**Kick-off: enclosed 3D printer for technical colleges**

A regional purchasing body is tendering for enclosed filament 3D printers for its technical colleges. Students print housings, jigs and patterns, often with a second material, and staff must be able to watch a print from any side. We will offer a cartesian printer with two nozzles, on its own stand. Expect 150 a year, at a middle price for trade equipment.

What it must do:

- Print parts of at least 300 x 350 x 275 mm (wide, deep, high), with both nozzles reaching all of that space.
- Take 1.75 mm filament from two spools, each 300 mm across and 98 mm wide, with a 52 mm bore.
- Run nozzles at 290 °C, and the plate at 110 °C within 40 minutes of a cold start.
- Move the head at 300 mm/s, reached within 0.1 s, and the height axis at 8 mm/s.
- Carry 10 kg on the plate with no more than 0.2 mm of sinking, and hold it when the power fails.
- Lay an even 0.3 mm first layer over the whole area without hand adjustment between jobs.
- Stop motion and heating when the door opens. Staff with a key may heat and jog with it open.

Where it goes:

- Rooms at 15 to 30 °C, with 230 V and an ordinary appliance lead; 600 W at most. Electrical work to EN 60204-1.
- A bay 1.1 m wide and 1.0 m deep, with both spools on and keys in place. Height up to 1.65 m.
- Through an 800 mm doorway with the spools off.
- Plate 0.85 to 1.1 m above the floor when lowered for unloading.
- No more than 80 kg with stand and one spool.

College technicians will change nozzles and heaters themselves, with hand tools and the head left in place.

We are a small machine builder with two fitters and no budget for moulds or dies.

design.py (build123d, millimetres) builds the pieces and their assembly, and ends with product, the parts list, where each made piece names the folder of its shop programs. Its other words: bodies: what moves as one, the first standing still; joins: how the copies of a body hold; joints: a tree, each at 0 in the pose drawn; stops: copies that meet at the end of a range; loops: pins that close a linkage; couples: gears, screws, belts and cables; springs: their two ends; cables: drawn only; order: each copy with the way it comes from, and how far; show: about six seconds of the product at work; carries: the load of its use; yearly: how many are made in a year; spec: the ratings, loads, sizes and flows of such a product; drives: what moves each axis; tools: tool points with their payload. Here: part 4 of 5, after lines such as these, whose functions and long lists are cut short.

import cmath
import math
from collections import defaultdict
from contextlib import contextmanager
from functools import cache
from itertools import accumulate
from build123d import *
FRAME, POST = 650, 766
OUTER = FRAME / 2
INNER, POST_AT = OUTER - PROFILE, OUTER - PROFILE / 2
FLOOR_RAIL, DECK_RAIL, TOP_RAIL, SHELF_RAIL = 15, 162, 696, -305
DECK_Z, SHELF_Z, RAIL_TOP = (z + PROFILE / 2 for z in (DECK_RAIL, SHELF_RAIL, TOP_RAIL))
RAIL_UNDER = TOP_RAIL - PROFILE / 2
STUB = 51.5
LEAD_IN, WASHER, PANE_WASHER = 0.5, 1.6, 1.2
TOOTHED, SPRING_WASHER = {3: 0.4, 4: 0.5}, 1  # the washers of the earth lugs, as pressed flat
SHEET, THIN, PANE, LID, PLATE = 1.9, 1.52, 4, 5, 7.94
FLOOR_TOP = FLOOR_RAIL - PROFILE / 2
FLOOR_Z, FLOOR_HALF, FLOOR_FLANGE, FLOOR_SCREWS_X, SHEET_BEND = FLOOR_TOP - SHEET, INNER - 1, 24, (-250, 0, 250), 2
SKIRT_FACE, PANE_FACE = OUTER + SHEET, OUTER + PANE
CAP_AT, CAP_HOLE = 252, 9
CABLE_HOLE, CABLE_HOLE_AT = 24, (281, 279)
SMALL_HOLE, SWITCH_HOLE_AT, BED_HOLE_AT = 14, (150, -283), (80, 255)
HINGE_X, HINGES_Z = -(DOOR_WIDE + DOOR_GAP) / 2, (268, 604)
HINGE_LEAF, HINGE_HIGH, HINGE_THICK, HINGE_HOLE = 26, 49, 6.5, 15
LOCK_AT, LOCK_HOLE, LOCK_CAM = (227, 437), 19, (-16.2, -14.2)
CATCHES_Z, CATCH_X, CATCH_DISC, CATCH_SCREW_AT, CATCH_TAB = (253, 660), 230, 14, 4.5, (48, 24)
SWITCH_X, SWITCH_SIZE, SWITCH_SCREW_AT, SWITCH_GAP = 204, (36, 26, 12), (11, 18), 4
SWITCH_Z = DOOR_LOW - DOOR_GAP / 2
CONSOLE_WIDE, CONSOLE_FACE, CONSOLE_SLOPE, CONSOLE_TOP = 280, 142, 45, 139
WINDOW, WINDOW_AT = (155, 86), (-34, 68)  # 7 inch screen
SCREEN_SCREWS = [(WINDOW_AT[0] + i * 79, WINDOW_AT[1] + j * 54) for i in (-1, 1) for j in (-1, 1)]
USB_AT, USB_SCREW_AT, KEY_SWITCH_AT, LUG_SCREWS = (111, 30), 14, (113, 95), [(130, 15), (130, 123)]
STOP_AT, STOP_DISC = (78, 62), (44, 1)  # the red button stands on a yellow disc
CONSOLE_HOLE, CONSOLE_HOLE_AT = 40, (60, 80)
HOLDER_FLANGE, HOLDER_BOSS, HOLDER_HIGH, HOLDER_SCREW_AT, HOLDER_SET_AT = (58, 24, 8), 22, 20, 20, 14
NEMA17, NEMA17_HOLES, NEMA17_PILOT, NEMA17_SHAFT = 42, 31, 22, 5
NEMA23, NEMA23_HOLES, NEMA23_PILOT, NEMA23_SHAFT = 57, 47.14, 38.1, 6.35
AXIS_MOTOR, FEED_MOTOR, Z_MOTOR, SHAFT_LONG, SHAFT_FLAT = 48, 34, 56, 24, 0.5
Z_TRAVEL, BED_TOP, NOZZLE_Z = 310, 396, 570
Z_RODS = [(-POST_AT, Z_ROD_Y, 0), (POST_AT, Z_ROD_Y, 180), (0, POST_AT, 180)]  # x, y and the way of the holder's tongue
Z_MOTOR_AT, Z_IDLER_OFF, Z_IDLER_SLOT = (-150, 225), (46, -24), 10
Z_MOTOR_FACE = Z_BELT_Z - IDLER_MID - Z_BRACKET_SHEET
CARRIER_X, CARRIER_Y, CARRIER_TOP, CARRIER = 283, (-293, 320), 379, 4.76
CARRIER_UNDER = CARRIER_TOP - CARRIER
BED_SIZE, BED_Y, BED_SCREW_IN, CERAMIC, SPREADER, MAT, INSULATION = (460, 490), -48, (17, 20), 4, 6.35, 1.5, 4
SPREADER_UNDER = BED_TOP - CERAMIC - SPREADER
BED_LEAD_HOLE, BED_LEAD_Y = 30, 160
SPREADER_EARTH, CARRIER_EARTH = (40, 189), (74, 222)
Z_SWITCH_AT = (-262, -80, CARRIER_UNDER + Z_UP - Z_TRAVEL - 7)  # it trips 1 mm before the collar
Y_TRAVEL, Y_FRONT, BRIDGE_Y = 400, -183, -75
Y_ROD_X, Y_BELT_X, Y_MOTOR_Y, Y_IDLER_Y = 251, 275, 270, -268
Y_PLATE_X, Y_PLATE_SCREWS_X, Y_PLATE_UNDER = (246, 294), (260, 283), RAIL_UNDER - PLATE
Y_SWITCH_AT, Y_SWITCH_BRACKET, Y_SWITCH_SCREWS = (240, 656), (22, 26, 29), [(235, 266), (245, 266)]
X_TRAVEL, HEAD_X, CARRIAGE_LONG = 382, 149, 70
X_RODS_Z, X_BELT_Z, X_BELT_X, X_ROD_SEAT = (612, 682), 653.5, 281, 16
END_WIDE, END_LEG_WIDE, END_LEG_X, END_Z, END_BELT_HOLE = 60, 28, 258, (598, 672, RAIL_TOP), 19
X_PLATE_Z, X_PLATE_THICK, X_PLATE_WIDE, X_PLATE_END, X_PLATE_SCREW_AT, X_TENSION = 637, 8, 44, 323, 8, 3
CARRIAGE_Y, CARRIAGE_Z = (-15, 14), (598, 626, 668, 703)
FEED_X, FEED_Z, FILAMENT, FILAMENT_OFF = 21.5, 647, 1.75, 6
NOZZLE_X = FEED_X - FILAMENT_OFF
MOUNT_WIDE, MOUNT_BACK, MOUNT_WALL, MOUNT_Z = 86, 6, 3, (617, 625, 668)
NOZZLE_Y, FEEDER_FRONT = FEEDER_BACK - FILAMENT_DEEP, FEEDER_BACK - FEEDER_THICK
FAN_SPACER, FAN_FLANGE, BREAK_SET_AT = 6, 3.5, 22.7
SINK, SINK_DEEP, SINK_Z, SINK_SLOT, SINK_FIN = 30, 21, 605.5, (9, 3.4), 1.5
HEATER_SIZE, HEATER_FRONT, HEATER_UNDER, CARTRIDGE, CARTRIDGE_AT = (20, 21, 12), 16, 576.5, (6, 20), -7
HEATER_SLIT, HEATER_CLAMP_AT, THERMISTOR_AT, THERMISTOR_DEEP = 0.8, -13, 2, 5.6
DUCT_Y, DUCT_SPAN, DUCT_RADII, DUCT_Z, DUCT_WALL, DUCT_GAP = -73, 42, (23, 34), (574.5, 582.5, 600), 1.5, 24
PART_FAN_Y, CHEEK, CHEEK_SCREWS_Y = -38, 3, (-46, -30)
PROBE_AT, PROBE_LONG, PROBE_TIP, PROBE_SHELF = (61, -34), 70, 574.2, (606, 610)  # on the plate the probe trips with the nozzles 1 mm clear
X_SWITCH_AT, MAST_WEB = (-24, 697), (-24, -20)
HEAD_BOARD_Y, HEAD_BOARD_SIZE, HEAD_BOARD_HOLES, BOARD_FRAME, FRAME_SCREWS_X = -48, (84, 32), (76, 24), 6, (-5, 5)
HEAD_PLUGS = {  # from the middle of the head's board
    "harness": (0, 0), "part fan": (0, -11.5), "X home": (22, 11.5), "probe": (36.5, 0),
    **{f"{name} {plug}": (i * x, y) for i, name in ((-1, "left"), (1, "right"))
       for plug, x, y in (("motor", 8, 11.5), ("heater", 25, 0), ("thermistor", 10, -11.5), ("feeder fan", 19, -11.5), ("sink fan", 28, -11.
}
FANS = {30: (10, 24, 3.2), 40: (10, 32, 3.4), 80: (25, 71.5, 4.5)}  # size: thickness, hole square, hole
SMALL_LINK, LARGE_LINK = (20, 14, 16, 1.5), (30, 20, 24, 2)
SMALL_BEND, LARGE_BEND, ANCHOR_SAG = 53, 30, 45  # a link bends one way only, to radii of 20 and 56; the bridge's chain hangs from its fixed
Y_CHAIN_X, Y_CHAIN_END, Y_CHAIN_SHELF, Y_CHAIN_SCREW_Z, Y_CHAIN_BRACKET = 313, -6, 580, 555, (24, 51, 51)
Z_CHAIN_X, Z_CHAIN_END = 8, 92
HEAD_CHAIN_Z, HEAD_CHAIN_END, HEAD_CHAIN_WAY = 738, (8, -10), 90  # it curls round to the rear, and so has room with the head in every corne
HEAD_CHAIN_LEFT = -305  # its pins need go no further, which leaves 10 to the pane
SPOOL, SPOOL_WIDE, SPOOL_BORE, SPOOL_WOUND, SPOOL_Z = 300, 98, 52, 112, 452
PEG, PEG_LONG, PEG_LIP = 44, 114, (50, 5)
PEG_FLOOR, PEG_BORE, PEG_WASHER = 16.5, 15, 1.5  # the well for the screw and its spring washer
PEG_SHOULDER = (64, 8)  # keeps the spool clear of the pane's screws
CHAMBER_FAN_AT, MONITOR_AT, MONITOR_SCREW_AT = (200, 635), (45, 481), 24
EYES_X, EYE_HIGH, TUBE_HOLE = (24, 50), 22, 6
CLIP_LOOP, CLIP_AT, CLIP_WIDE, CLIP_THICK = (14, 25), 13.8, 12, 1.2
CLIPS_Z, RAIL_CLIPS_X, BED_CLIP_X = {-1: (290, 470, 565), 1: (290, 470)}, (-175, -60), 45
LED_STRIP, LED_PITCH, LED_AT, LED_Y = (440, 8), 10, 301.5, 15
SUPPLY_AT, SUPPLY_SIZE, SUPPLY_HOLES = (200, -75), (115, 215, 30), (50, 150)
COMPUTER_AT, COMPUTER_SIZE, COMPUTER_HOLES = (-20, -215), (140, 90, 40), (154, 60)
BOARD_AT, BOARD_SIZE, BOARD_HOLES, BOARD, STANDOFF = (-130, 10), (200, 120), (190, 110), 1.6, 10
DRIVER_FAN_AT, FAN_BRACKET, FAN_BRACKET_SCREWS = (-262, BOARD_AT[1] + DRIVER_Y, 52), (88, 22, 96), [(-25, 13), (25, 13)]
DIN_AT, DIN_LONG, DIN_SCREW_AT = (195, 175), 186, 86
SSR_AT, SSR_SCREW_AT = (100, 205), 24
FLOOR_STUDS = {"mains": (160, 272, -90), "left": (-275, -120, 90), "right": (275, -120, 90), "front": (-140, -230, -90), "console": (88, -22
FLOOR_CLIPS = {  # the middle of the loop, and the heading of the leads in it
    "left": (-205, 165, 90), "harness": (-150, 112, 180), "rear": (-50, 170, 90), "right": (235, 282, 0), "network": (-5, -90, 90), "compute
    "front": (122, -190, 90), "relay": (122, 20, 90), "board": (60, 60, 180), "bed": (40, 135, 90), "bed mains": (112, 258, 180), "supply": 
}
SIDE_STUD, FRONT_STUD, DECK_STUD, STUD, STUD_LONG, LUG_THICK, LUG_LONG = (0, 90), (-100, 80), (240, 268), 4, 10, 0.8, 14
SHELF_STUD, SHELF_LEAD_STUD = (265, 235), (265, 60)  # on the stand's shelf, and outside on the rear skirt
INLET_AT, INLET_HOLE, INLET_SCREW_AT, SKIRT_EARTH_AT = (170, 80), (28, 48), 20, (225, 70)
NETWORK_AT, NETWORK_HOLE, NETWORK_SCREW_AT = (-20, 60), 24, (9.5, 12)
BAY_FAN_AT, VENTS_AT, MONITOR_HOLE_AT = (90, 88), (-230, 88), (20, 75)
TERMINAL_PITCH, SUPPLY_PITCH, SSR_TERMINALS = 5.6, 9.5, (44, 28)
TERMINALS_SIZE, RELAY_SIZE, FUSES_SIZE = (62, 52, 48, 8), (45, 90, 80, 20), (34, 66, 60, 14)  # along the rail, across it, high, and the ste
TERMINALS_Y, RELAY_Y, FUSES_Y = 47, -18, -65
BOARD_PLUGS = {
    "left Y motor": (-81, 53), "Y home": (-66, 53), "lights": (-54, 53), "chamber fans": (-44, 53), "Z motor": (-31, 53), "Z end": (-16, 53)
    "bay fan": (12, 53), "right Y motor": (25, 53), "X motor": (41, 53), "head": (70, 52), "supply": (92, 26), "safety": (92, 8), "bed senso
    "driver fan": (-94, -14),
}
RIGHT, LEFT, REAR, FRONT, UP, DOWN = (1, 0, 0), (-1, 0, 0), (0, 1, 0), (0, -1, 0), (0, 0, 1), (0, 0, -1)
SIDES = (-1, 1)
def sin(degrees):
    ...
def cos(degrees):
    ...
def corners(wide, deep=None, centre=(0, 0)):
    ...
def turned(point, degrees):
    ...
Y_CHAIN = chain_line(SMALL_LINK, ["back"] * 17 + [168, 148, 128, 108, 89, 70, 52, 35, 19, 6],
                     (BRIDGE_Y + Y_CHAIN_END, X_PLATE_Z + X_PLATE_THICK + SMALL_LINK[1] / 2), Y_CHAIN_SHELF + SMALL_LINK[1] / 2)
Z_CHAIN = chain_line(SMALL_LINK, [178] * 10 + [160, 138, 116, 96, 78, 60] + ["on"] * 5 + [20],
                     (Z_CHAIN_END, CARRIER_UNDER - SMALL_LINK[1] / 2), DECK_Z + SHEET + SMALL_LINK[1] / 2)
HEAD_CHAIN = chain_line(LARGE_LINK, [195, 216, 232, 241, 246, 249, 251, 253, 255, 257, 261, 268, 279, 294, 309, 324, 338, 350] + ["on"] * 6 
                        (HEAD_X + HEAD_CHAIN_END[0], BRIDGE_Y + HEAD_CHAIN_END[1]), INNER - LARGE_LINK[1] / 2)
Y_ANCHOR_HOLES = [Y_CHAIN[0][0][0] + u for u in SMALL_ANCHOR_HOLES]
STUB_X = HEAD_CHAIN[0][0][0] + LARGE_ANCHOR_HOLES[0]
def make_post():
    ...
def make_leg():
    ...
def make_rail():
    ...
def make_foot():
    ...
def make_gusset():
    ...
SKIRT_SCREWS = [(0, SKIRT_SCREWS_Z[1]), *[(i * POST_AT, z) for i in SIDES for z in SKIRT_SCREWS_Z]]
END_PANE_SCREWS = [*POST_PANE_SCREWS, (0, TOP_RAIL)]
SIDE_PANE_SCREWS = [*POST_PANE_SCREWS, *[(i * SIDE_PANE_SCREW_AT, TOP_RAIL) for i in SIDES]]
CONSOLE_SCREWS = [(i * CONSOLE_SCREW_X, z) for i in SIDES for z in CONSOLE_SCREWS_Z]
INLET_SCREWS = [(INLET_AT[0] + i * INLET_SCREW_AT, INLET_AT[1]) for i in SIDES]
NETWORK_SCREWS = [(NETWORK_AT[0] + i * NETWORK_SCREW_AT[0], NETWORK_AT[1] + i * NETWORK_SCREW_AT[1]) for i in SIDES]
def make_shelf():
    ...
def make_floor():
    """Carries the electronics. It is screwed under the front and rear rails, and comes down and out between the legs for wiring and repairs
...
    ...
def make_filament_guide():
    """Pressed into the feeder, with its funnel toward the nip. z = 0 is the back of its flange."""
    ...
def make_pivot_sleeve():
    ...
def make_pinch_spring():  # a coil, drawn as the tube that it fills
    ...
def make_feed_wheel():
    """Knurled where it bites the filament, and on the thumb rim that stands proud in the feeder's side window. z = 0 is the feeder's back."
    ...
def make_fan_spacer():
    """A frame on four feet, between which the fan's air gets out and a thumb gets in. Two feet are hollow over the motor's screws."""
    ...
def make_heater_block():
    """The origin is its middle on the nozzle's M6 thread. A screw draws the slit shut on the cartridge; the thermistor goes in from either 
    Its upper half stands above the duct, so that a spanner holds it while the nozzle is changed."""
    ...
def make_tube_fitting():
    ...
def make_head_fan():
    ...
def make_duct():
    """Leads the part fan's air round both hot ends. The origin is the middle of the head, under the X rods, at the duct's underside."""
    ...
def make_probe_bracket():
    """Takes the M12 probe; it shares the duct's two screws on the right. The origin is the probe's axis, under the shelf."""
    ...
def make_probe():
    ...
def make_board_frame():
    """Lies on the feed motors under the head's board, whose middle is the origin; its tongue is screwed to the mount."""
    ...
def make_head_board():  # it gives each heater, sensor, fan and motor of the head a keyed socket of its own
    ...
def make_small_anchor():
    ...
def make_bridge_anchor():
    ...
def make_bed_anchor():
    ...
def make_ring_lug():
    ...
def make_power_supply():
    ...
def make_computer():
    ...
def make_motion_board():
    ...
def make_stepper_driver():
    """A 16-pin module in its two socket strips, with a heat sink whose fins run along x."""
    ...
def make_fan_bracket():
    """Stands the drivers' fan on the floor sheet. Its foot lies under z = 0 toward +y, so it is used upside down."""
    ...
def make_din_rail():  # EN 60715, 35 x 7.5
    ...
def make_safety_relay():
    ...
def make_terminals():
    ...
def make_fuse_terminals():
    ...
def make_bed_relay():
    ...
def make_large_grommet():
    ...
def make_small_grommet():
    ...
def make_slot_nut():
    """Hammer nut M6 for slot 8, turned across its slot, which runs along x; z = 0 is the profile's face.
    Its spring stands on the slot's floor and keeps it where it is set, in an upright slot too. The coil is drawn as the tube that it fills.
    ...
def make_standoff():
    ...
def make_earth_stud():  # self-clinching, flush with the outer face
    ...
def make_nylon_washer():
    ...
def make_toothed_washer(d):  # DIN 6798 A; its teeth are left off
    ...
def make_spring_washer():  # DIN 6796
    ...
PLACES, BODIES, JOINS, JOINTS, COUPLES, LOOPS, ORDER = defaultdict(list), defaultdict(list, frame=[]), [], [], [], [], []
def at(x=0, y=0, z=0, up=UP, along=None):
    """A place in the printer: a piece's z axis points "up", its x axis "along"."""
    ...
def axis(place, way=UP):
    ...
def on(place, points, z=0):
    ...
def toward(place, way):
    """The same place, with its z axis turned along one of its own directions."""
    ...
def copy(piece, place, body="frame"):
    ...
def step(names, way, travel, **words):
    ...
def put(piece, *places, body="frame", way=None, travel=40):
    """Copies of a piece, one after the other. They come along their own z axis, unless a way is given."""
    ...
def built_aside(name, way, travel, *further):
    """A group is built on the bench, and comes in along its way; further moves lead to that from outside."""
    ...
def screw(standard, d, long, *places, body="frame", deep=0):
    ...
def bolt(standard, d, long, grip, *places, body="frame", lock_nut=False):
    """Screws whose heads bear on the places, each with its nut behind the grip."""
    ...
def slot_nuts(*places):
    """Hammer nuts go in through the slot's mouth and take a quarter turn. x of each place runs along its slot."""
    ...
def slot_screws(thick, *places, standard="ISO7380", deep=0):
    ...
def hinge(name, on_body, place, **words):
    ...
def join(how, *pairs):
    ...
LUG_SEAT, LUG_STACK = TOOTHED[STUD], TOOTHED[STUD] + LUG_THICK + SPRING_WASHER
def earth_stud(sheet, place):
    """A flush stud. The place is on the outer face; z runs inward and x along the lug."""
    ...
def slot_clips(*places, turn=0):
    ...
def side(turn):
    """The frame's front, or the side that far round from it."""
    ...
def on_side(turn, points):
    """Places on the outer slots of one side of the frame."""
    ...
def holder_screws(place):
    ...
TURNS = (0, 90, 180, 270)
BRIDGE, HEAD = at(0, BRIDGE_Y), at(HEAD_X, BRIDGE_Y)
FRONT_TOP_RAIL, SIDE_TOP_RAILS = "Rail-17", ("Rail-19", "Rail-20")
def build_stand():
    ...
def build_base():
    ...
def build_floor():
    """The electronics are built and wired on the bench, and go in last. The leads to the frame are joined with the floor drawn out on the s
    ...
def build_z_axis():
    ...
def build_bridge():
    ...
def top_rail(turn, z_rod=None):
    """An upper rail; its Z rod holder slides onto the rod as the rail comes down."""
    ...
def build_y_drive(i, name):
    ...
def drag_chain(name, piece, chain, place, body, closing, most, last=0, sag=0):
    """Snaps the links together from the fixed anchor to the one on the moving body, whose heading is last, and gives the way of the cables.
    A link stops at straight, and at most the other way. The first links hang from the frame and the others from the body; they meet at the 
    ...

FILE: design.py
def build_gantry():
    top_rail(0)
    top_rail(180, Z_RODS[2])
    slot_nuts(*(seats := [s for holder in Y_HOLDERS for s in holder_screws(holder)]))
    with built_aside("bridge", UP, 220):
        build_bridge()
    slot_screws(HOLDER_FLANGE[2], *seats)
    for i, name in zip(SIDES, ("left", "right")):
        build_y_drive(i, name)
    top_rail(270, Z_RODS[0])
    top_rail(90, Z_RODS[1])
    strips = [at(0, -LED_AT, RAIL_UNDER, DOWN), *[at(i * LED_AT, LED_Y, RAIL_UNDER, DOWN, REAR) for i in SIDES]]
    join("glue", *zip(put("LED strip", *strips, travel=6), (FRONT_TOP_RAIL, *SIDE_TOP_RAILS)))
    slot_clips(*[at(i * POST_AT, INNER, z, FRONT, (0, 0, i)) for i in SIDES for z in CLIPS_Z[i]], *[at(x, INNER, TOP_RAIL, FRONT, LEFT) for x in RAIL_CLIPS_X])
    slot_nuts(*(seats := [at(x, POST_AT, RAIL_TOP) for x in (STUB_X, *EYES_X)]))
    put("Stub post", seats[0])
    slot_screws(STUB, seats[0])
    put("Eye bolt", *seats[1:])
    slot_nuts(seat_ := at(STUB_X, INNER, HEAD_CHAIN_Z, FRONT, UP))
    put("Large anchor", at(*HEAD_CHAIN[0][0], HEAD_CHAIN_Z, along=LEFT), way=FRONT)
    slot_screws(LARGE_LINK[3], seat_)
    slot_nuts(seat_ := at(POST_AT, INNER, Y_CHAIN_SCREW_Z, FRONT, UP))
    with built_aside("Y chain bracket", FRONT, 20):
        put("Y chain bracket", at(Y_CHAIN_X, INNER, Y_CHAIN_SHELF, along=LEFT))
        put("Small anchor", at(Y_CHAIN_X, *Y_CHAIN[0][0], RIGHT, FRONT), way=UP)
        bolt("ISO7380", 3, 8, SHEET + SMALL_LINK[3], *[at(Y_CHAIN_X, y, Y_CHAIN_SHELF + SMALL_LINK[3]) for y in Y_ANCHOR_HOLES])
    slot_screws(SHEET, seat_)
    upright_plane = lambda x: lambda pin, heading: at(x, *pin, RIGHT, (0, cos(heading), sin(heading)))
    CHAIN_WAYS["bed"] = drag_chain("bed", "Small link", Z_CHAIN, upright_plane(Z_CHAIN_X), "bed", (12, 15, 20), -SMALL_BEND)
    CHAIN_WAYS["bridge"] = drag_chain("bridge", "Small link", Y_CHAIN, upright_plane(Y_CHAIN_X), "bridge", (0, 21, 17), -SMALL_BEND, sag=ANCHOR_SAG)
    CHAIN_WAYS["head"] = drag_chain("head", "Large link", HEAD_CHAIN, lambda pin, heading: at(*pin, HEAD_CHAIN_Z, UP, (cos(heading), sin(heading), 0)), "head", (5, 11, 17), LARGE_BEND, HEAD_CHAIN_WAY)


def on_console(x, down, deep=0):
    return at(0, -SKIRT_FACE, CONSOLE_TOP) * CONSOLE_PLANE.location * Pos(x, -down, -deep)


def build_console():
    put("Console", at(0, -SKIRT_FACE, CONSOLE_TOP))
    for x, down in LUG_SCREWS:
        put("Toothed washer M3", lug := on_console(x, down, THIN) * Rot(180, 0, 180), way=REAR)
        put("Tapped lug", lug * Pos(0, 0, TOOTHED[3]), way=REAR)
        screw("ISO7380", 3, 6, on_console(x, down))
    put("Key switch", on_console(*KEY_SWITCH_AT))
    put("Lock nut 19", on_console(*KEY_SWITCH_AT, THIN) * Rot(180, 0, 0), travel=26)
    put("Stop disc", on_console(*STOP_AT))
    put("Stop button", on_console(*STOP_AT, -STOP_DISC[1]))
    put("Lock nut 19", on_console(*STOP_AT, THIN) * Rot(180, 0, 0), travel=26)
    put("USB socket", on_console(*USB_AT, THIN), way=REAR)
    put("Touchscreen", on_console(*WINDOW_AT, THIN), way=REAR, travel=120)
    screw("ISO7380", 3, 6, *[on_console(*p) for p in SCREEN_SCREWS + [(USB_AT[0] + i * USB_SCREW_AT, USB_AT[1]) for i in SIDES]])
    join("snap", (put("USB stick", on_console(*USB_AT, THIN)), "USB socket-1"))  # the socket's spring tongues hold it


def build_skirts():
    slot_nuts(*(seats := [s for turn in TURNS for s in on_side(turn, SKIRT_SCREWS)]))
    stud_at = lambda turn, x, z: side(turn) * at(x, -SKIRT_FACE, z, REAR, DOWN)
    for turn in (90, 270):
        with built_aside(f"side skirt {turn}", axis(skirt := side(turn) * at(0, -OUTER, 0, FRONT)), 40):
            earth_stud(put("Side skirt", skirt), stud_at(turn, *SIDE_STUD))
    outside = lambda points, off=0: [at(x, SKIRT_FACE + off, z, REAR, LEFT) for x, z in points]
    with built_aside("rear skirt", REAR, 60):
        skirt = put("Rear skirt", rear := at(0, SKIRT_FACE, 0, FRONT))
        join("snap", (put("Small grommet", rear * Pos(MONITOR_HOLE_AT), travel=10), skirt))
        put("Mains inlet", *outside([INLET_AT]))
        bolt("ISO7380", 3, 10, SHEET + 3, *outside(INLET_SCREWS, 3))
        earth_stud(skirt, at(SKIRT_EARTH_AT[0], SKIRT_FACE, SKIRT_EARTH_AT[1], FRONT, UP))
        earth_stud(skirt, at(SHELF_LEAD_STUD[0], OUTER, SHELF_LEAD_STUD[1], REAR, DOWN))  # it points outward, for the shelf's lead
        put("Network socket", *outside([NETWORK_AT]))
        bolt("ISO7380", 3, 8, SHEET + 2, *outside(NETWORK_SCREWS, 2))
        put("Large fan", at(BAY_FAN_AT[0], OUTER, BAY_FAN_AT[1], FRONT))
        bolt("ISO7380", 4, 35, SHEET + FANS[80][0], *outside(corners(FANS[80][1], centre=BAY_FAN_AT)))
    with built_aside("front skirt", FRONT, 40):
        skirt = put("Front skirt", front := at(0, -OUTER, 0, FRONT))
        earth_stud(skirt, stud_at(0, *FRONT_STUD))
        join("snap", (put("Console grommet", front * Pos(CONSOLE_HOLE_AT), travel=10), skirt))
        with built_aside("console", FRONT, 30):
            build_console()
        bolt("ISO7380", 5, 10, SHEET + THIN, *on(front, CONSOLE_SCREWS, SHEET + THIN))
    slot_screws(SHEET, *seats)


def build_front():
    inside, outside = at(0, -OUTER, 0, FRONT), at(0, -PANE_FACE, 0, FRONT)
    put("Front pane", inside)
    door = put("Door", inside, body="door")
    for z in HINGES_Z:
        step([copy("Hinge leaf", outside * Pos(HINGE_X, z)), copy("Door leaf", outside * Pos(HINGE_X, z), "door")], FRONT, 20)
    for i, body in zip(SIDES, ("frame", "door")):
        bolt("ISO7046", 5, 20, HINGE_THICK + PANE, *on(outside, hinge_screws(i), HINGE_THICK), body=body, lock_nut=True)
        put("Door switch" if i < 0 else "Switch magnet", at(SWITCH_X, -OUTER, SWITCH_Z + i * SWITCH_GAP / 2, REAR, (-i, 0, 0)), body=body)
        bolt("ISO7380", 4, 25, PANE + SWITCH_SIZE[2], *on(outside, switch_screws(i)), body=body, lock_nut=True)
    lock = outside * Pos(LOCK_AT)
    put("Strike", lock * Pos(0, 0, -PANE - THIN), way=REAR)
    bolt("ISO7380", 4, 12, PANE + THIN, *on(outside, STRIKE_SCREWS), lock_nut=True)
    for z in CATCHES_Z:
        join("glue", (put("Catch disc", inside * Pos(CATCH_X, z), body="door"), door))
        tab = put("Catch tab", inside * Pos(CATCH_X, z, -PANE), way=REAR)
        join("glue", (put("Catch magnet", inside * Pos(CATCH_X, z, -PANE), way=REAR), tab))
    bolt("ISO7380", 3, 16, 2 * PANE, *on(outside, CATCH_SCREWS), lock_nut=True)
    step([copy("Lock barrel", lock, "door"), copy("Lock plug", lock, "lock")], FRONT, 30)
    put("Lock nut 19", lock * Pos(0, 0, -PANE) * Rot(180, 0, 0), body="door")
    put("Lock cam", lock, body="lock", way=REAR)
    screw("ISO7380", 4, 6, toward(lock * Pos(0, 0, LOCK_CAM[0]), DOWN), body="lock")
    hinge("door", "frame", at(HINGE_X, -PANE_FACE - HINGE_THICK, DOOR_MID, DOWN), range=[0, 180], after={"lock": 90}, holds_by=["Catch magnet-1", "Catch disc-1"])
    hinge("lock", "door", lock, range=[0, 90], holds_by=["Lock barrel-1", "Lock plug-1"])


def build_enclosure():
    seats = [s for turn in TURNS for s in on_side(turn, SIDE_PANE_SCREWS if turn % 180 else END_PANE_SCREWS)]
    pegs = on_side(180, [(i * POST_AT, SPOOL_Z) for i in SIDES])
    slot_nuts(*seats, *pegs)
    put("Side pane", *[side(turn) * at(0, -OUTER, 0, FRONT) for turn in (90, 270)])
    with built_aside("rear pane", REAR, 60):
        put("Rear pane", at(0, PANE_FACE, 0, FRONT))
        for i in SIDES:
            centre = (i * CHAMBER_FAN_AT[0], CHAMBER_FAN_AT[1])
            put("Large fan", at(centre[0], OUTER, centre[1], FRONT))
            bolt("ISO7380", 4, 35, PANE + FANS[80][0], *[at(x, PANE_FACE, z, REAR) for x, z in corners(FANS[80][1], centre=centre)], lock_nut=True)
        put("Filament monitor", *[at(i * MONITOR_AT[0], PANE_FACE, MONITOR_AT[1], REAR, LEFT) for i in SIDES])
        bolt("ISO7380", 4, 16, PANE + 6, *[at(x, OUTER, z, FRONT) for x, z in MONITOR_SCREWS], lock_nut=True)
    with built_aside("front pane", FRONT, 60):
        build_front()
    put("Pane washer", *[seat_ * Pos(0, 0, PANE) for seat_ in seats], travel=10)
    screw("ISO7380", 6, 12, *[seat_ * Pos(0, 0, PANE + PANE_WASHER) for seat_ in seats])
    join("snap", *[(cap, FRONT_TOP_RAIL) for cap in put("Cover cap", *[at(i * CAP_AT, -PANE_FACE, TOP_RAIL, FRONT) for i in SIDES])])
    put("Lid", at(z=POST))
    put("Lid washer", *on(at(z=POST + LID), corners(2 * POST_AT)))
    screw("ISO7380", 8, 20, *on(at(z=POST + LID + WASHER), corners(2 * POST_AT)))
    holders = put("Spool holder", *[peg * Pos(0, 0, PANE) for peg in pegs])
    put("Spring washer M6", *[peg * Pos(0, 0, PANE + PEG_FLOOR) for peg in pegs], travel=PEG_LONG)
    screw("ISO4762", 6, 30, *[peg * Pos(0, 0, PANE + PEG_FLOOR + PEG_WASHER) for peg in pegs], deep=PEG_LONG)
    sag = (SPOOL_BORE - PEG) / 2
    spool = copy("Spool", at(POST_AT, PANE_FACE + PEG_SHOULDER[1] + 1, SPOOL_Z - sag, REAR))
    ORDER.append({"put": [spool], "path": [[0, 0, sag], [0, PEG_LONG + 20, 0]]})
    join("rests", (spool, holders[0]))


SPRINGS, CHAIN_WAYS, CHAIN_HINGES = [], {}, {}
Y_HOLDERS = [at(i * Y_ROD_X, j * INNER, TOP_RAIL, (0, -j, 0), (j, 0, 0)) for i in SIDES for j in SIDES]


@cache
def lay_out():
    for build in (build_stand, build_base, build_z_axis, build_gantry, build_skirts, build_enclosure, build_floor):
        build()


# ======== Cables
# A lead of several cores is drawn as one. Ties hold each cable to the anchors of its chain, and are left off
# The leads between the floor sheet and the frame have 600 of slack, looped and tied at their clips; it is left off

PALE, RED, DARK, WHITE = "#d9d6c8 plastic", "#d3281e plastic", "black plastic", "white plastic"
LIVE, NEUTRAL, EARTH = "#6b4226 plastic", "blue plastic", "#8fb52a plastic"
CORE_WIRE, LEAD, THIN_LEAD, STRAND, CHAIN_CABLE, SLEEVING, GUIDE_TUBE, BEND = 2.6, 3.5, 2.5, 1.3, 5, 6, 4, 3.5  # diameters, and the bend radius in diameters
TUBE_BEND, TUBE_LOOP = 10, 100  # bends that the filament bears, and a loop behind the rear pane, from which each tube slides in for the far corner
PROBE_LEAD_AT, PROBE_LEAD_BEND = (44, -35), 3  # tied up beside the head's board, inboard of the right Y rod and its collars


def laid(d, *points, body="frame", bend=BEND):
    """Points and directions of a cable that runs straight from corner to corner."""
    origin = {"frame": at(), "bed": at(), "bridge": BRIDGE, "head": HEAD}[body].position
    spots = [origin + Vector(p) for p in points]
    ways = [(b - a).normalized() for a, b in zip(spots, spots[1:])]
    through = [(spots[0], ways[0])]
    for corner, before, after in zip(spots[1:], ways, ways[1:]):
        reach = bend * d * math.tan(math.radians(before.get_angle(after) / 2))
        through += [(corner - before * reach, before), (corner + after * reach, after)]
    return [[body, [round(v, 2) for v in p], [round(v, 3) for v in way]] for p, way in through + [(spots[-1], ways[-1])]]


def cable(d, finish, *points, body="frame", then=(), bend=BEND):
    return {"d": d, "finish": finish, "through": laid(d, *points, body=body, bend=bend) + list(then)}


def pair(lead, finishes=(PALE, PALE)):
    """Two side by side in place of one: out and back, or one twisted pair for each coil of a motor."""
    beside = lambda i: [[body, [round(v + i * 0.36 * lead["d"], 2) for v in p], way] for body, p, way in lead["through"]]
    return [{**lead, "finish": finish, "through": beside(i)} for i, finish in zip(SIDES, finishes)]


def bundle(d, finishes, through):
    """Four cables that lie two by two round one way."""
    across, heading, cores = Vector(1, 1, 0).normalized(), Vector(through[0][2]), [[], [], [], []]
    for body, spot, way in through:
        if (pivot := heading.cross(Vector(way))).length > 0.001:
            across = across.rotate(Axis((0, 0, 0), pivot), heading.get_angle(Vector(way)))
        heading = Vector(way)
        for k, core in enumerate(cores):
            core.append([body, [round(v, 2) for v in Vector(spot) + across.rotate(Axis((0, 0, 0), heading), 90 * k) * d * sin(45)], way])
    return [{"d": d, "finish": finish, "through": core} for finish, core in zip(finishes, cores)]


def rise(start, level):
    return start, (*start[:2], level)


def hop(d, finish, start, end, level):
    """From one terminal up to a level, across, and down onto another."""
    return cable(d, finish, *rise(start, level), *rise(end, level)[::-1])


def plug(name):
    return BOARD_AT[0] + BOARD_PLUGS[name][0], BOARD_AT[1] + BOARD_PLUGS[name][1], FLOOR_Z + STANDOFF + BOARD + {"supply": 12, "safety": 12, "head": 10, "USB": 4}.get(name, 7)


def head_plug(name):
    high = 10 if name == "harness" or "heater" in name else 7
    return HEAD_PLUGS[name][0], HEAD_BOARD_Y + HEAD_PLUGS[name][1], MOUNT_Z[2] + BOARD_FRAME + BOARD + high


def clamp_of(size, y, row, way):
    """A terminal of a unit on the mounting rail."""
    wide, long, high, step = size
    return DIN_AT[0] + row * (long / 2 - 7), DIN_AT[1] + y + (way - (int(wide / TERMINAL_PITCH) - 1) / 2) * TERMINAL_PITCH, FLOOR_TOP + high - step - 3


def terminal(row, way):
    return clamp_of(TERMINALS_SIZE, TERMINALS_Y, row, way)


def relay(row, way):
    return clamp_of(RELAY_SIZE, RELAY_Y, row, way)


def fused(row, way):
    return clamp_of(FUSES_SIZE, FUSES_Y, row, way)


def supply(way):
    return SUPPLY_AT[0] + (way - 4) * SUPPLY_PITCH, SUPPLY_AT[1] + SUPPLY_SIZE[1] / 2 - 8, FLOOR_TOP + 18


def bed_relay(i, j):
    return SSR_AT[0] + i * SSR_TERMINALS[0] / 2, SSR_AT[1] + j * SSR_TERMINALS[1] / 2, FLOOR_TOP + 25


def clipped(name, across=0, high=8, reach=20):
    """The way through a clip on the floor sheet."""
    x, y, heading = FLOOR_CLIPS[name]
    return [(x + u, y + v, FLOOR_TOP + high) for u, v in (turned((j * reach, across), heading) for j in SIDES)]


def floor_lug(name, out=0):
    x, y, heading = FLOOR_STUDS[name]
    return x + (LUG_LONG + out) * cos(heading), y + (LUG_LONG + out) * sin(heading), FLOOR_TOP + LUG_SEAT + 2


def riser(i, name, lane, in_hole, on_post):
    """From a plug of the board along the floor sheet and through the deck, and up beside a rear post, clear of the bed."""
    hole, post = (i * (CABLE_HOLE_AT[0] + in_hole[0]), CABLE_HOLE_AT[1] + in_hole[1]), (i * on_post[0], on_post[1])
    way = clipped("left", *lane) if i < 0 else clipped("rear", *lane) + [(-25, 283 + lane[0], lane[1])] + clipped("right", *lane, reach=14)[:1]
    if name == "head":
        way = [*clipped("harness", *lane, reach=30), (-270, 150, lane[1] + 10)]
    return *rise(plug(name), (38 if name == "head" else 34) + lane[1]), *way, (*hole, lane[1] + (0 if i > 0 else 14)), (*hole, DECK_Z + 14), (*post, DECK_Z + 50), (*post, NOZZLE_Z + 12)


def power_cables():
    """Mains has the terminals, the right row of the safety relay and the right of the bed relay to itself; 24 V has the fuse terminals and the left of both relays."""
    inlet = lambda x: [(INLET_AT[0] + x, y, INLET_AT[1] + 8) for y in (SKIRT_FACE - 26, 272)]
    port = lambda x, out: [(COMPUTER_AT[0] + x, COMPUTER_AT[1] + COMPUTER_SIZE[1] / 2 + u, FLOOR_TOP + 22) for u in (out, 0)]
    wires = []
    for k, (colour, fed, passed) in enumerate(((LIVE, 1, 2), (NEUTRAL, 3, 4), (EARTH, 5, 5))):
        start = terminal(1, passed)
        wires += [cable(CORE_WIRE, colour, *inlet(8 - 8 * k), *rise(terminal(-1, fed), 76 - 3 * k)[::-1]),
                  cable(CORE_WIRE, colour, *rise(start, 54), (258 + 3 * k, start[1], 54), *clipped("supply", 3 * k - 3), *rise(supply(6 + k), 46)[::-1])]
    for k, colour in enumerate((RED, DARK)):
        board = lambda name: (plug(name)[0], plug(name)[1] + 5 * k - 2.5, plug(name)[2])
        wires += [hop(CORE_WIRE, colour, supply(3 * k), fused(1, k), 72 - 4 * k),
                  cable(CORE_WIRE, colour, *rise(fused(-1, k), 62), *clipped("board", 2 - 4 * k, 7), *rise(board("supply"), 40)[::-1]),
                  cable(CORE_WIRE, RED, *rise(relay(-1, 2 + k), 76), *clipped("board", 2 - 4 * k, 14), *rise(board("safety"), 46)[::-1])]
    for i, name in zip(SIDES, ("left", "right")):
        wires.append(cable(CORE_WIRE, EARTH, *rise((i * (OUTER - 2.5), 0, SIDE_STUD[1] - LUG_LONG), 50), (i * 282, -60, 44), floor_lug(name, 20), floor_lug(name)))
    return wires + [
        cable(CORE_WIRE, EARTH, *rise((FRONT_STUD[0], 2.5 - OUTER, FRONT_STUD[1] - LUG_LONG), 48), (-135, -284, 42), floor_lug("front", 18), floor_lug("front")),
        cable(CORE_WIRE, EARTH, *[(DECK_STUD[0], DECK_STUD[1] - u, DECK_Z - 2.5) for u in (LUG_LONG, 30)], floor_lug("deck", 20), floor_lug("deck")),
        cable(CORE_WIRE, EARTH, floor_lug("mains"), floor_lug("mains", 16), (150, 238, 56), *rise(terminal(-1, 8), 56)[::-1]),
        cable(CORE_WIRE, EARTH, *rise((SKIRT_EARTH_AT[0], OUTER - 2.5, SKIRT_EARTH_AT[1] + LUG_LONG), 100), *rise(terminal(1, 10), 70)[::-1]),
        cable(CORE_WIRE, EARTH, *rise((SHELF_LEAD_STUD[0], SKIRT_FACE + 2.5, SHELF_LEAD_STUD[1] - LUG_LONG), SHELF_Z + 20),
              *[(SHELF_STUD[0], SHELF_STUD[1] + u, SHELF_Z + SHEET + 2.5) for u in (40, LUG_LONG)]),
        hop(CORE_WIRE, LIVE, terminal(1, 1), relay(1, 5), 86), hop(CORE_WIRE, LIVE, relay(1, 7), terminal(1, 0), 72), hop(CORE_WIRE, LIVE, terminal(-1, 0), bed_relay(1, -1), 54),
        hop(THIN_LEAD, PALE, fused(-1, 4), relay(-1, 0), 72),
        cable(THIN_LEAD, PALE, *rise(plug("bed relay"), 52), *clipped("bed", -3), *rise(bed_relay(-1, -1), 44)[::-1]),
        cable(LEAD, DARK, *rise(fused(-1, 2), 68), (70, 30, 44), *clipped("computer", 2.5), *port(55, 30)),
        cable(THIN_LEAD, PALE, *rise(relay(-1, 1), 74), (64, 34, 48), *clipped("computer", -2.5), *port(40, 30)),
        cable(LEAD, DARK, plug("USB"), (plug("USB")[0], -90, plug("USB")[2]), *port(-50, 30)),
        cable(5, "grey plastic", *[(NETWORK_AT[0], y, NETWORK_AT[1]) for y in (SKIRT_FACE - 30, 270)], (-8, 215, 6), *clipped("network", 0, 6)[::-1], *port(15, 25)),
    ]


def console_cables():
    behind = lambda x, down, deep: tuple(on_console(x, down, deep).position - at().position)
    hole = lambda x, z: [(CONSOLE_HOLE_AT[0] + x, y, CONSOLE_HOLE_AT[1] + z) for y in (-SKIRT_FACE - 12, -OUTER + 24)]
    port = lambda x: [(COMPUTER_AT[0] + x, COMPUTER_AT[1] - COMPUTER_SIZE[1] / 2 - u, FLOOR_TOP + 22) for u in (24, 0)]
    screen_edge, lug = WINDOW_AT[0] + WINDOW[0] / 2 - 15, (LUG_SCREWS[1][0] - LUG_LONG, LUG_SCREWS[1][1], THIN + TOOTHED[3] + 2)
    return [
        cable(5, DARK, behind(screen_edge, 66, 12), behind(CONSOLE_HOLE_AT[0] - 10, 66, 12), (CONSOLE_HOLE_AT[0] - 10, -OUTER + 24, CONSOLE_HOLE_AT[1] - 2), *port(30)),
        cable(LEAD, DARK, behind(USB_AT[0] - 8.5, USB_AT[1], 12), behind(CONSOLE_HOLE_AT[0] + 16, USB_AT[1], 12), *hole(2, 10), *port(60)),
        cable(LEAD, PALE, behind(*KEY_SWITCH_AT, 26), behind(*KEY_SWITCH_AT, 42), *hole(10, -2), *clipped("front", 2.5), *clipped("relay", 2.5), (122, 110, 80), *rise(relay(-1, 7), 80)[::-1]),
        cable(LEAD, PALE, behind(STOP_AT[0] + 6, STOP_AT[1] + 5.7, 20), behind(KEY_SWITCH_AT[0] - 6, KEY_SWITCH_AT[1] - 5.7, 20)),
        cable(CORE_WIRE, EARTH, behind(lug[0], LUG_SCREWS[0][1], lug[2]), behind(WINDOW_AT[0] + WINDOW[0] / 2 + 7, LUG_SCREWS[0][1], lug[2])),
        cable(CORE_WIRE, EARTH, behind(*lug), behind(CONSOLE_HOLE_AT[0] + 4, *lug[1:]), *hole(4, -11), floor_lug("console", 30), floor_lug("console")),
    ]


def chamber_cables():
    wires, strip_z, strip_x = [], RAIL_UNDER - 1.5, LED_AT
    for i, name in zip(SIDES, ("left", "right")):
        motor_plug = (i * Y_BELT_X, Y_MOTOR_Y + NEMA17 / 2 + 2.5)
        wires += [
            *pair(cable(THIN_LEAD, PALE, *riser(i, f"{name} Y motor", (-3, 6), (-5, 4), (293, 284)), (*motor_plug, 604), (*motor_plug, Y_PLATE_UNDER - AXIS_MOTOR + 1))),
            *pair(cable(STRAND, WHITE, (i * LED_STRIP[0] / 2, -strip_x, strip_z), (i * 232, -strip_x, strip_z), (i * 240, -strip_x, 658), (i * 290, -292, 658), (i * 290, -250, 658),
                  (i * 290, -232, strip_z - 1), (i * 290, -208, strip_z - 1), (i * (strip_x - 4), -196, strip_z))),
        ]
    y_switch, z_switch = (-Y_SWITCH_AT[0], Y_FRONT + Y_TRAVEL + END_LEG_WIDE / 2 + 37, Y_SWITCH_AT[1]), (*Z_SWITCH_AT[:2], Z_SWITCH_AT[2] - PROBE_LONG)
    z_plug = (Z_MOTOR_AT[0], Z_MOTOR_AT[1] - NEMA23 / 2 - 4, Z_MOTOR_FACE - Z_MOTOR + 4.5)
    fan_side = lambda x, z: (x, OUTER - 13, CHAMBER_FAN_AT[1] + z)
    door = (SWITCH_X - SWITCH_SIZE[0] / 2, -OUTER + SWITCH_SIZE[2] / 2, SWITCH_Z - 10)
    monitor = lambda i: [(MONITOR_HOLE_AT[0] + 2 * i, y, MONITOR_HOLE_AT[1]) for y in (INNER + 5, OUTER + 12)] + [(i * 33, PANE_FACE + 3, 200), (i * 33, PANE_FACE + 3, MONITOR_AT[1] - 11)]
    return wires + [
        *pair(cable(STRAND, RED, *riser(-1, "chamber fans", (-3, 13), (0, 8), (292, 291)), fan_side(-268, -25), fan_side(-CHAMBER_FAN_AT[0] - 40, -25)), (RED, DARK)),
        *pair(cable(STRAND, RED, fan_side(40 - CHAMBER_FAN_AT[0], 35), fan_side(-130, 37), (-40, INNER, 670), (40, INNER, 670), fan_side(130, 37), fan_side(CHAMBER_FAN_AT[0] - 40, 35)), (RED, DARK)),
        cable(LEAD, PALE, *riser(-1, "Y home", (3, 8), (6.5, 2), (299, 284)), (y_switch[0], 290, 610), (y_switch[0], 290, y_switch[2]), y_switch),
        *pair(cable(STRAND, WHITE, *riser(-1, "lights", (3, 15), (4, 7), (strip_x, 290)), (-strip_x, 290, strip_z), (-strip_x, LED_Y + LED_STRIP[0] / 2, strip_z))),
        *pair(cable(THIN_LEAD, PALE, *rise(plug("Z motor"), z_plug[2]), (z_plug[0], 165, z_plug[2]), z_plug)),
        cable(LEAD, PALE, *rise(plug("Z end"), 60), (-215, -60, 60), *rise(z_switch, 70)[::-1]),
        *pair(cable(STRAND, RED, *rise(plug("driver fan"), 34), (DRIVER_FAN_AT[0] + 12, -22, 34), (DRIVER_FAN_AT[0] + 12, DRIVER_FAN_AT[1] - 40, 34)), (RED, DARK)),
        *pair(cable(STRAND, RED, *rise(plug("bay fan"), 56), *clipped("rear", 0, 22), (BAY_FAN_AT[0] - 54, 285, 40), (BAY_FAN_AT[0] - 54, OUTER - 13, 60), (BAY_FAN_AT[0] - 40, OUTER - 13, 60)), (RED, DARK)),
        *[cable(THIN_LEAD, PALE, *rise(plug("monitors"), 50 + 2 * i), *clipped("rear", -3 * i, 16), (MONITOR_HOLE_AT[0] + 2 * i, 280, 30), *monitor(i)) for i in SIDES],
        cable(LEAD, "grey plastic", door, (door[0] - 22, *door[1:]), (*SWITCH_HOLE_AT, door[2]), (*SWITCH_HOLE_AT, 142), (145, -309, 124),
              (70, -309, 89), tuple(on_console(*STOP_AT, 26.5).position - at().position)),
    ]


def bed_cables():
    """Three double-insulated, highly flexible cores and the thermistor's lead lie two by two in the chain, which bends them to 7.5 diameters at the least.
    Clips on the floor sheet and the deck hold them 45 from the belt and 18 from the lead screw. The earth core goes to the carrier, and from there to the heat spreader."""
    (start_y, start_z), (end_y, end_z), (hole_x, hole_y), pad, wires = Z_CHAIN[0][0], Z_CHAIN[0][-1], BED_HOLE_AT, SPREADER_UNDER - MAT - 5, []
    (lug_x, lug_y), under, over = CARRIER_EARTH, CARRIER_UNDER - LUG_SEAT - 2, CARRIER_TOP + LUG_SEAT + 2
    mains = lambda start, level, across, high: [*rise(start, level), (146, 258 - across, 30 + high), *clipped("bed mains", across, high, reach=16)[:1]]
    for d, finish, below, i, j in ((CORE_WIRE, LIVE, mains(bed_relay(1, 1), 44, 3, 6), -1, -1), (CORE_WIRE, NEUTRAL, mains(terminal(-1, 4), 58, 0, 10), -1, 1),
                                   (CORE_WIRE, EARTH, mains(terminal(-1, 6), 62, -3, 14), 1, 1), (THIN_LEAD, PALE, [*rise(plug("bed sensor"), 48), *clipped("bed", 3), (60, 235, 8)], 1, -1)):
        x, y, low, high = Z_CHAIN_X + 1.5 * i, hole_y - 1.5 * i, start_z + 1 + 1.5 * j, end_z - 1 - 1.5 * j
        in_chain = [[link, [x, round(p[1] + 1.5 * j * way[2], 2), round(p[2] - 1.5 * j * way[1], 2)], way] for link, p, way in CHAIN_WAYS["bed"]]
        to_mat = [(x, BED_LEAD_Y - 10 + 2 * j, high), (x, BED_LEAD_Y + 2 + 3 * j, pad)]
        to_lug = [(x, BED_LEAD_Y - 24, high), (lug_x, BED_LEAD_Y + 10, under - 1), (lug_x, lug_y - 2 * LUG_LONG, under), (lug_x, lug_y - LUG_LONG, under)]
        wires.append(cable(d, finish, *below, (hole_x + 1.5 * j, below[-1][1] if d == CORE_WIRE else y, below[-1][2]), (hole_x + 1.5 * j, y, low), (x, y, low), (x, start_y + 8, low),
                           then=in_chain + laid(d, (x, end_y + 12, high), *(to_lug if finish == EARTH else to_mat), body="bed")))
    spreader_lug = (SPREADER_EARTH[0] + LUG_LONG, SPREADER_EARTH[1], SPREADER_UNDER - LUG_SEAT - 2)
    return wires + [cable(CORE_WIRE, EARTH, (lug_x, lug_y - LUG_LONG, over), (lug_x, SPREADER_EARTH[1], over), spreader_lug, body="bed")]


def moving_cables():
    """Those in the chains of bridge and head, and the filament's way from the spool to the feeders. The filament is left off from the monitor on, simplified.
    The head has four chain cables, one for each motor, one for the heaters and one for the signals; its chain bends them to 10 diameters."""
    y_start, y_end, start_x = Y_CHAIN[0][0], Y_CHAIN[0][-1], HEAD_CHAIN[0][0][0]
    x_plug, (end_x, end_y), clip_z = (X_BELT_X, NEMA17 / 2 + 4, X_PLATE_Z - AXIS_MOTOR + 4.5), HEAD_CHAIN_END, TOP_RAIL - CLIP_AT
    wires = [
        *pair(cable(THIN_LEAD, PALE, *riser(1, "X motor", (3, 9), (5, 2), (298, 287))[:-1], (298, 287, 556), (296, 287, y_start[1]), (Y_CHAIN_X, 278, y_start[1]), (Y_CHAIN_X, y_start[0] + 12, y_start[1]),
              then=CHAIN_WAYS["bridge"] + laid(THIN_LEAD, (Y_CHAIN_X, Y_CHAIN_END + 12, y_end[1]), (Y_CHAIN_X, 40, y_end[1]), (Y_CHAIN_X, 40, 622), (X_BELT_X, 40, x_plug[2]), x_plug, body="bridge"))),
        *bundle(CHAIN_CABLE, (PALE, WHITE, "#d8b23a plastic", "#b4c3d2 plastic"),
                laid(5.5, *riser(-1, "head", (0, 14), (0, -4), (296.2, 275.5)), (-214, 283, 612), (-214, 283, clip_z), (12, 283, clip_z), (12, 283, HEAD_CHAIN_Z), (start_x + 10, 283, HEAD_CHAIN_Z))
                + CHAIN_WAYS["head"] + laid(5.5, (end_x + 2, end_y + 12, HEAD_CHAIN_Z), (end_x + 2, 42, HEAD_CHAIN_Z), (46, 42, 720), (46, HEAD_BOARD_Y, 718), *rise(head_plug("harness"), 712)[::-1], body="head")),
    ]
    sensor_y, eye_z, fitting = PANE_FACE + 12, RAIL_TOP + EYE_HIGH, FEED_Z + NEMA17 / 2 + 5
    for i, eye in zip(SIDES, EYES_X):
        x, loop_y, sweep = i * MONITOR_AT[0], sensor_y + TUBE_LOOP, 70 + 4 * i
        on_head = laid(GUIDE_TUBE, (sweep, -10, 755), (sweep, -20, 755), (sweep, NOZZLE_Y, 740 - 2 * i), (i * NOZZLE_X, NOZZLE_Y, 706 - 2 * i), (i * NOZZLE_X, NOZZLE_Y, fitting), body="head", bend=TUBE_BEND)
        wires.append(cable(GUIDE_TUBE, WHITE, (x, sensor_y, MONITOR_AT[1] + 18), (x, sensor_y, 530), (eye, loop_y, 610), (eye, loop_y, eye_z), (eye, 270, eye_z), then=on_head, bend=TUBE_BEND))
    winding = (POST_AT, PANE_FACE + PEG_SHOULDER[1] + SPOOL_WIDE / 2, SPOOL_Z - (SPOOL_BORE - PEG) / 2 - SPOOL_WOUND - 1)
    return wires + [cable(FILAMENT, "#43464a plastic", winding, (140, *winding[1:]), (70, 360, 365), (MONITOR_AT[0], sensor_y, 420), (MONITOR_AT[0], sensor_y, MONITOR_AT[1] - 18))]

def head_cables():
    """Each ends in a plug of its own on the head's board. Heater and thermistor leads share a red sleeve at the block, and a clear spiral wrap from there on."""
    lead = lambda d, finish, *points: cable(d, finish, *points, body="head")
    top, heater_z, fan_y, wires = MOUNT_Z[2], HEATER_UNDER + HEATER_SIZE[2] / 2, FEEDER_FRONT - FAN_SPACER - 5, []
    home = lambda name, high: rise(head_plug(name), top + high)[::-1]
    for i, name in zip(SIDES, ("left", "right")):
        block_side, y = NOZZLE_X + HEATER_SIZE[0] / 2, NOZZLE_Y + CARTRIDGE_AT
        way = [(i * 42, y + 2, 588), (i * 64, y + 3, 606), (i * 72, y + 12, 640), (i * 55, HEAD_BOARD_Y - 6, 668)]
        wires += [lead(SLEEVING - 1, "#d3281e silicone", *way[:2], tuple((a + b) / 2 for a, b in zip(*way[1:3]))), lead(SLEEVING, "clear", tuple((a + b) / 2 for a, b in zip(*way[:2])), *way[1:])]
        wires += pair(lead(1.8, "", (i * block_side, y, heater_z), (i * 34, y, heater_z), *way, (i * 44, HEAD_BOARD_Y - 3, top + 26), *home(f"{name} heater", 26)), ["#d3281e silicone"] * 2)
        y = NOZZLE_Y + THERMISTOR_AT
        wires += pair(lead(0.9, WHITE, (i * (block_side + 4), y, heater_z), (i * 35, y, heater_z), *way, (i * 44, HEAD_BOARD_Y - 7, top + 28), *home(f"{name} thermistor", 26)), (WHITE, WHITE))
        wires += pair(lead(1.5, PALE, *rise((i * (FEED_X - 7), CARRIAGE_Y[0] - 10.5, top + 4), top + 21), *home(f"{name} motor", 21)))
        y = NOZZLE_Y - SINK_DEEP / 2 - 5
        wires += pair(lead(STRAND, RED, (i * (FEED_X + 20), fan_y, 660), (i * 50, fan_y, 660), (i * 44, -74, top + 20), *home(f"{name} feeder fan", 23)), (RED, DARK))
        wires += pair(lead(STRAND, RED, (i * (NOZZLE_X + 15), y, 612), (i * 46, y, 614), (i * 59, y + 8, 640), (i * 57, -68, top), (i * 45, -62, top + 20), *home(f"{name} sink fan", 20)), (RED, DARK))
    y, z = PART_FAN_Y + 15, DUCT_Z[2] + 6
    return wires + [
        *pair(lead(STRAND, RED, (-20, y, z), (-32, y, z), (-39, y + 7, z), (-53, y + 7, z), (-53, -42, top), (-44, -52, top + 31), *home("part fan", 31)), (RED, DARK)),
        cable(THIN_LEAD, DARK, (*PROBE_AT, PROBE_TIP + PROBE_LONG), (*PROBE_AT, top - 10), (*PROBE_LEAD_AT, top + 14), (*PROBE_LEAD_AT, top + 34), *home("probe", 34), body="head", bend=PROBE_LEAD_BEND),
        lead(THIN_LEAD, DARK, (37 - CARRIAGE_LONG / 2, *X_SWITCH_AT), (14, *X_SWITCH_AT), *home("X home", 31)),
    ]


def cables():
    return power_cables() + console_cables() + chamber_cables() + bed_cables() + moving_cables() + head_cables() if CHAIN_WAYS else []


# ======== At work

def chain_follows(name, shift, left=-math.inf, evened=0):
    """The turns of a chain's hinges when its moving end is shifted: every link gives a little, as far as its stops let it.
    evened is how far its cables, which would rather bend alike all along, have ironed out the drawn shape.
    Places in the chain's plane are complex numbers. The closing pins stay clear of their stops, and find their own angles."""
    pins, bends, ranges, closing = CHAIN_HINGES[name]
    start, end, pitch = complex(*pins[0]), complex(*pins[-1]) + shift, math.dist(*pins[:2])
    turns = [evened * (sum(bends) / len(bends) - bend) for bend in bends]
    stops = [(low + 5, high - 5) if k in closing else (low, high) for k, (low, high) in enumerate(ranges)]
    for _ in range(2000):
        headings = accumulate(b + t for b, t in zip(bends[:-1], turns))
        spots = list(accumulate((cmath.rect(-pitch, math.radians(h)) for h in headings), initial=start))
        middle, outmost = sum(spots) / len(spots), min(spots, key=lambda p: p.real)
        pulls = [(end - spots[-1], [middle - p for p in spots])]
        if outmost.real < left:
            pulls.append((left - outmost.real, [outmost - p for p in spots[:spots.index(outmost)]]))
        if max(abs(miss) for miss, arms in pulls) < 0.05:
            break
        for miss, arms in pulls:
            moments = [(miss * arm.conjugate()).imag for arm in arms]
            give = math.degrees(abs(miss) ** 2 / (sum(m * m for m in moments) or 1))
            turns[:len(arms)] = [t + give * m for t, m in zip(turns, moments)]
        twist = sum(turns) / len(turns)
        turns = [min(max(t - twist, low), high) for t, (low, high) in zip(turns, stops)]
    hinges = {k: (k + 1, t) if k < closing[1] else (k, -t) for k, t in enumerate(turns) if k not in closing}
    return {f"{name} chain {link}": round(turn, 1) + 0 for link, turn in hinges.values()}


def job(*moves, stages=4):
    """Each move is its seconds and where the joints go, at a steady speed. The chains follow it stage by stage."""
    pose, steps = defaultdict(float), []
    for seconds, goal in moves if CHAIN_HINGES else ():
        for to_go in range(stages, 0, -1):
            pose.update({joint: round(pose[joint] + (value - pose[joint]) / to_go, 1) for joint, value in goal.items()})
            head = complex(pose["x"], pose["y"])
            chains = chain_follows("bed", 1j * pose["z"]) | chain_follows("bridge", pose["y"]) | chain_follows("head", head, HEAD_CHAIN_LEFT, abs(head) / X_TRAVEL)
            steps.append({"move": {joint: pose[joint] for joint in goal} | chains, "seconds": round(seconds / stages, 2), "steady": True})
    return steps


if __name__ == "__main__":
    lay_out()
    assembly = Compound(children=[
        *[place * make_leg() for place in PLACES["Leg"]],  # Leg
        *[place * make_foot() for place in PLACES["Foot"]],  # Foot
        *[place * make_rail() for place in PLACES["Rail"]],  # Rail
        *[place * make_slot_nut() for place in PLACES["Slot nut"]],  # Slot nut
        *[place * make_gusset() for place in PLACES["Gusset"]],  # Gusset
        PLACES["Shelf"][0] * make_shelf(),  # Shelf-1
        *[place * make_post() for place in PLACES["Post"]],  # Post
        PLACES["Floor"][0] * make_floor(),  # Floor-1
        *[place * make_standoff() for place in PLACES["Standoff"]],  # Standoff
        PLACES["Motion board"][0] * make_motion_board(),  # Motion board-1
        *[place * make_stepper_driver() for place in PLACES["Stepper driver"]],  # Stepper driver
        PLACES["Fan bracket"][0] * make_fan_bracket(),  # Fan bracket-1
        PLACES["Power supply"][0] * make_power_supply(),  # Power supply-1
        PLACES["Computer"][0] * make_computer(),  # Computer-1
        PLACES["Bed relay"][0] * make_bed_relay(),  # Bed relay-1
        PLACES["Mounting rail"][0] * make_din_rail(),  # Mounting rail-1
        PLACES["Safety relay"][0] * make_safety_relay(),  # Safety relay-1
        PLACES["Terminals"][0] * make_terminals(),  # Terminals-1
        PLACES["Fuse terminals"][0] * make_fuse_terminals(),  # Fuse terminals-1
        *[place * make_ring_lug() for place in PLACES["Earth lug"]],  # Earth lug
        *[place * make_toothed_washer(3) for place in PLACES["Toothed washer M3"]],  # Toothed washer M3
        *[place * make_toothed_washer(4) for place in PLACES["Toothed washer M4"]],  # Toothed washer M4
        *[place * make_spring_washer() for place in PLACES["Spring washer"]],  # Spring washer
        PLACES["Z motor bracket"][0] * make_z_bracket(),  # Z motor bracket-1
        PLACES["Z motor"][0] * make_z_motor(),  # Z motor-1
        PLACES["Z rotor"][0] * make_z_rotor(),  # Z rotor-1
        PLACES["Z motor pulley"][0] * make_z_motor_pulley(),  # Z motor pulley-1
        *[place * make_idler_sleeve() for place in PLACES["Idler sleeve"]],  # Idler sleeve
        *[place * make_idler() for place in PLACES["Idler"]],  # Idler
        *[place * make_bearing_block() for place in PLACES["Bearing block"]],  # Bearing block
        *[place * make_608_outer() for place in PLACES["Bearing 608 outer"]],  # Bearing 608 outer
        *[place * make_608_inner() for place in PLACES["Bearing 608 inner"]],  # Bearing 608 inner
        PLACES["Deck"][0] * make_deck(),  # Deck-1
        *[place * make_earth_stud() for place in PLACES["Earth stud"]],  # Earth stud
        *[place * make_large_grommet() for place in PLACES["Large grommet"]],  # Large grommet
        *[place * make_small_grommet() for place in PLACES["Small grommet"]],  # Small grommet
        *[place * make_probe() for place in PLACES["Probe"]],  # Probe
        *[place * make_small_anchor() for place in PLACES["Small anchor"]],  # Small anchor
        *[place * make_lead_screw() for place in PLACES["Lead screw"]],  # Lead screw
        *[place * make_bearing_spacer() for place in PLACES["Bearing spacer"]],  # Bearing spacer
        *[place * make_screw_pulley() for place in PLACES["Screw pulley"]],  # Screw pulley
        PLACES["Z belt"][0] * make_z_belt(),  # Z belt-1
        *[place * make_rod_holder() for place in PLACES["Rod foot"]],  # Rod foot
        *[place * make_z_rod() for place in PLACES["Z rod"]],  # Z rod
        *[place * make_collar() for place in PLACES["Collar"]],  # Collar
        PLACES["Carrier"][0] * make_carrier(),  # Carrier-1
        *[place * make_carrier_rib() for place in PLACES["Carrier rib"]],  # Carrier rib
        *[place * make_lead_nut() for place in PLACES["Lead nut"]],  # Lead nut
        *[place * make_bushing_holder() for place in PLACES["Bushing holder"]],  # Bushing holder
        *[place * make_short_bushing() for place in PLACES["Short bushing"]],  # Short bushing
        *[place * make_retaining_ring() for place in PLACES["Retaining ring"]],  # Retaining ring
        PLACES["Bed anchor"][0] * make_bed_anchor(),  # Bed anchor-1
        *[place * make_bed_spacer() for place in PLACES["Bed spacer"]],  # Bed spacer
        PLACES["Heat spreader"][0] * make_spreader(),  # Heat spreader-1
        PLACES["Heater mat"][0] * make_heater_mat(),  # Heater mat-1
        PLACES["Insulation"][0] * make_insulation(),  # Insulation-1
        PLACES["Print plate"][0] * make_print_plate(),  # Print plate-1
        *[place * make_nylon_washer() for place in PLACES["Nylon washer"]],  # Nylon washer
        PLACES["Probe target"][0] * make_probe_target(),  # Probe target-1
        *[place * make_rod_holder() for place in PLACES["Rod holder"]],  # Rod holder
        PLACES["Carriage"][0] * make_carriage(),  # Carriage-1
        *[place * make_long_bushing() for place in PLACES["Long bushing"]],  # Long bushing
        *[place * make_x_rod() for place in PLACES["X rod"]],  # X rod
        *[place * make_bridge_end() for place in PLACES["Bridge end"]],  # Bridge end
        PLACES["Idler fork"][0] * make_idler_fork(),  # Idler fork-1
        PLACES["X motor plate"][0] * make_x_motor_plate(),  # X motor plate-1
        *[place * make_axis_motor() for place in PLACES["Axis motor"]],  # Axis motor
        *[place * make_axis_rotor() for place in PLACES["Axis rotor"]],  # Axis rotor
        *[place * make_axis_pulley() for place in PLACES["Axis pulley"]],  # Axis pulley
        PLACES["Bridge anchor"][0] * make_bridge_anchor(),  # Bridge anchor-1
        PLACES["X belt"][0] * make_x_belt(),  # X belt-1
        *[place * make_belt_clamp() for place in PLACES["Belt clamp"]],  # Belt clamp
        PLACES["Extruder mount"][0] * make_extruder_mount(),  # Extruder mount-1
        *[place * make_feed_motor() for place in PLACES["Feed motor"]],  # Feed motor
        *[place * make_feed_rotor() for place in PLACES["Feed rotor"]],  # Feed rotor
        PLACES["Left feeder"][0] * make_left_feeder(),  # Left feeder-1
        *[place * make_pinch_lever() for place in PLACES["Pinch lever"]],  # Pinch lever
        *[place * make_pivot_sleeve() for place in PLACES["Pivot sleeve"]],  # Pivot sleeve
        *[place * make_623_outer() for place in PLACES["Bearing 623 outer"]],  # Bearing 623 outer
        *[place * make_623_inner() for place in PLACES["Bearing 623 inner"]],  # Bearing 623 inner
        *[place * make_pinch_spring() for place in PLACES["Pinch spring"]],  # Pinch spring
        *[place * make_tube_fitting() for place in PLACES["Tube fitting"]],  # Tube fitting
        *[place * make_feed_wheel() for place in PLACES["Feed wheel"]],  # Feed wheel
        *[place * make_fan_spacer() for place in PLACES["Fan spacer"]],  # Fan spacer
        *[place * make_head_fan() for place in PLACES["Head fan"]],  # Head fan
        PLACES["Right feeder"][0] * make_right_feeder(),  # Right feeder-1
        PLACES["Board frame"][0] * make_board_frame(),  # Board frame-1
        PLACES["Head board"][0] * make_head_board(),  # Head board-1
        *[place * make_filament_guide() for place in PLACES["Filament guide"]],  # Filament guide
        PLACES["Duct"][0] * make_duct(),  # Duct-1
        PLACES["Probe bracket"][0] * make_probe_bracket(),  # Probe bracket-1
        *[place * make_heater_block() for place in PLACES["Heater block"]],  # Heater block
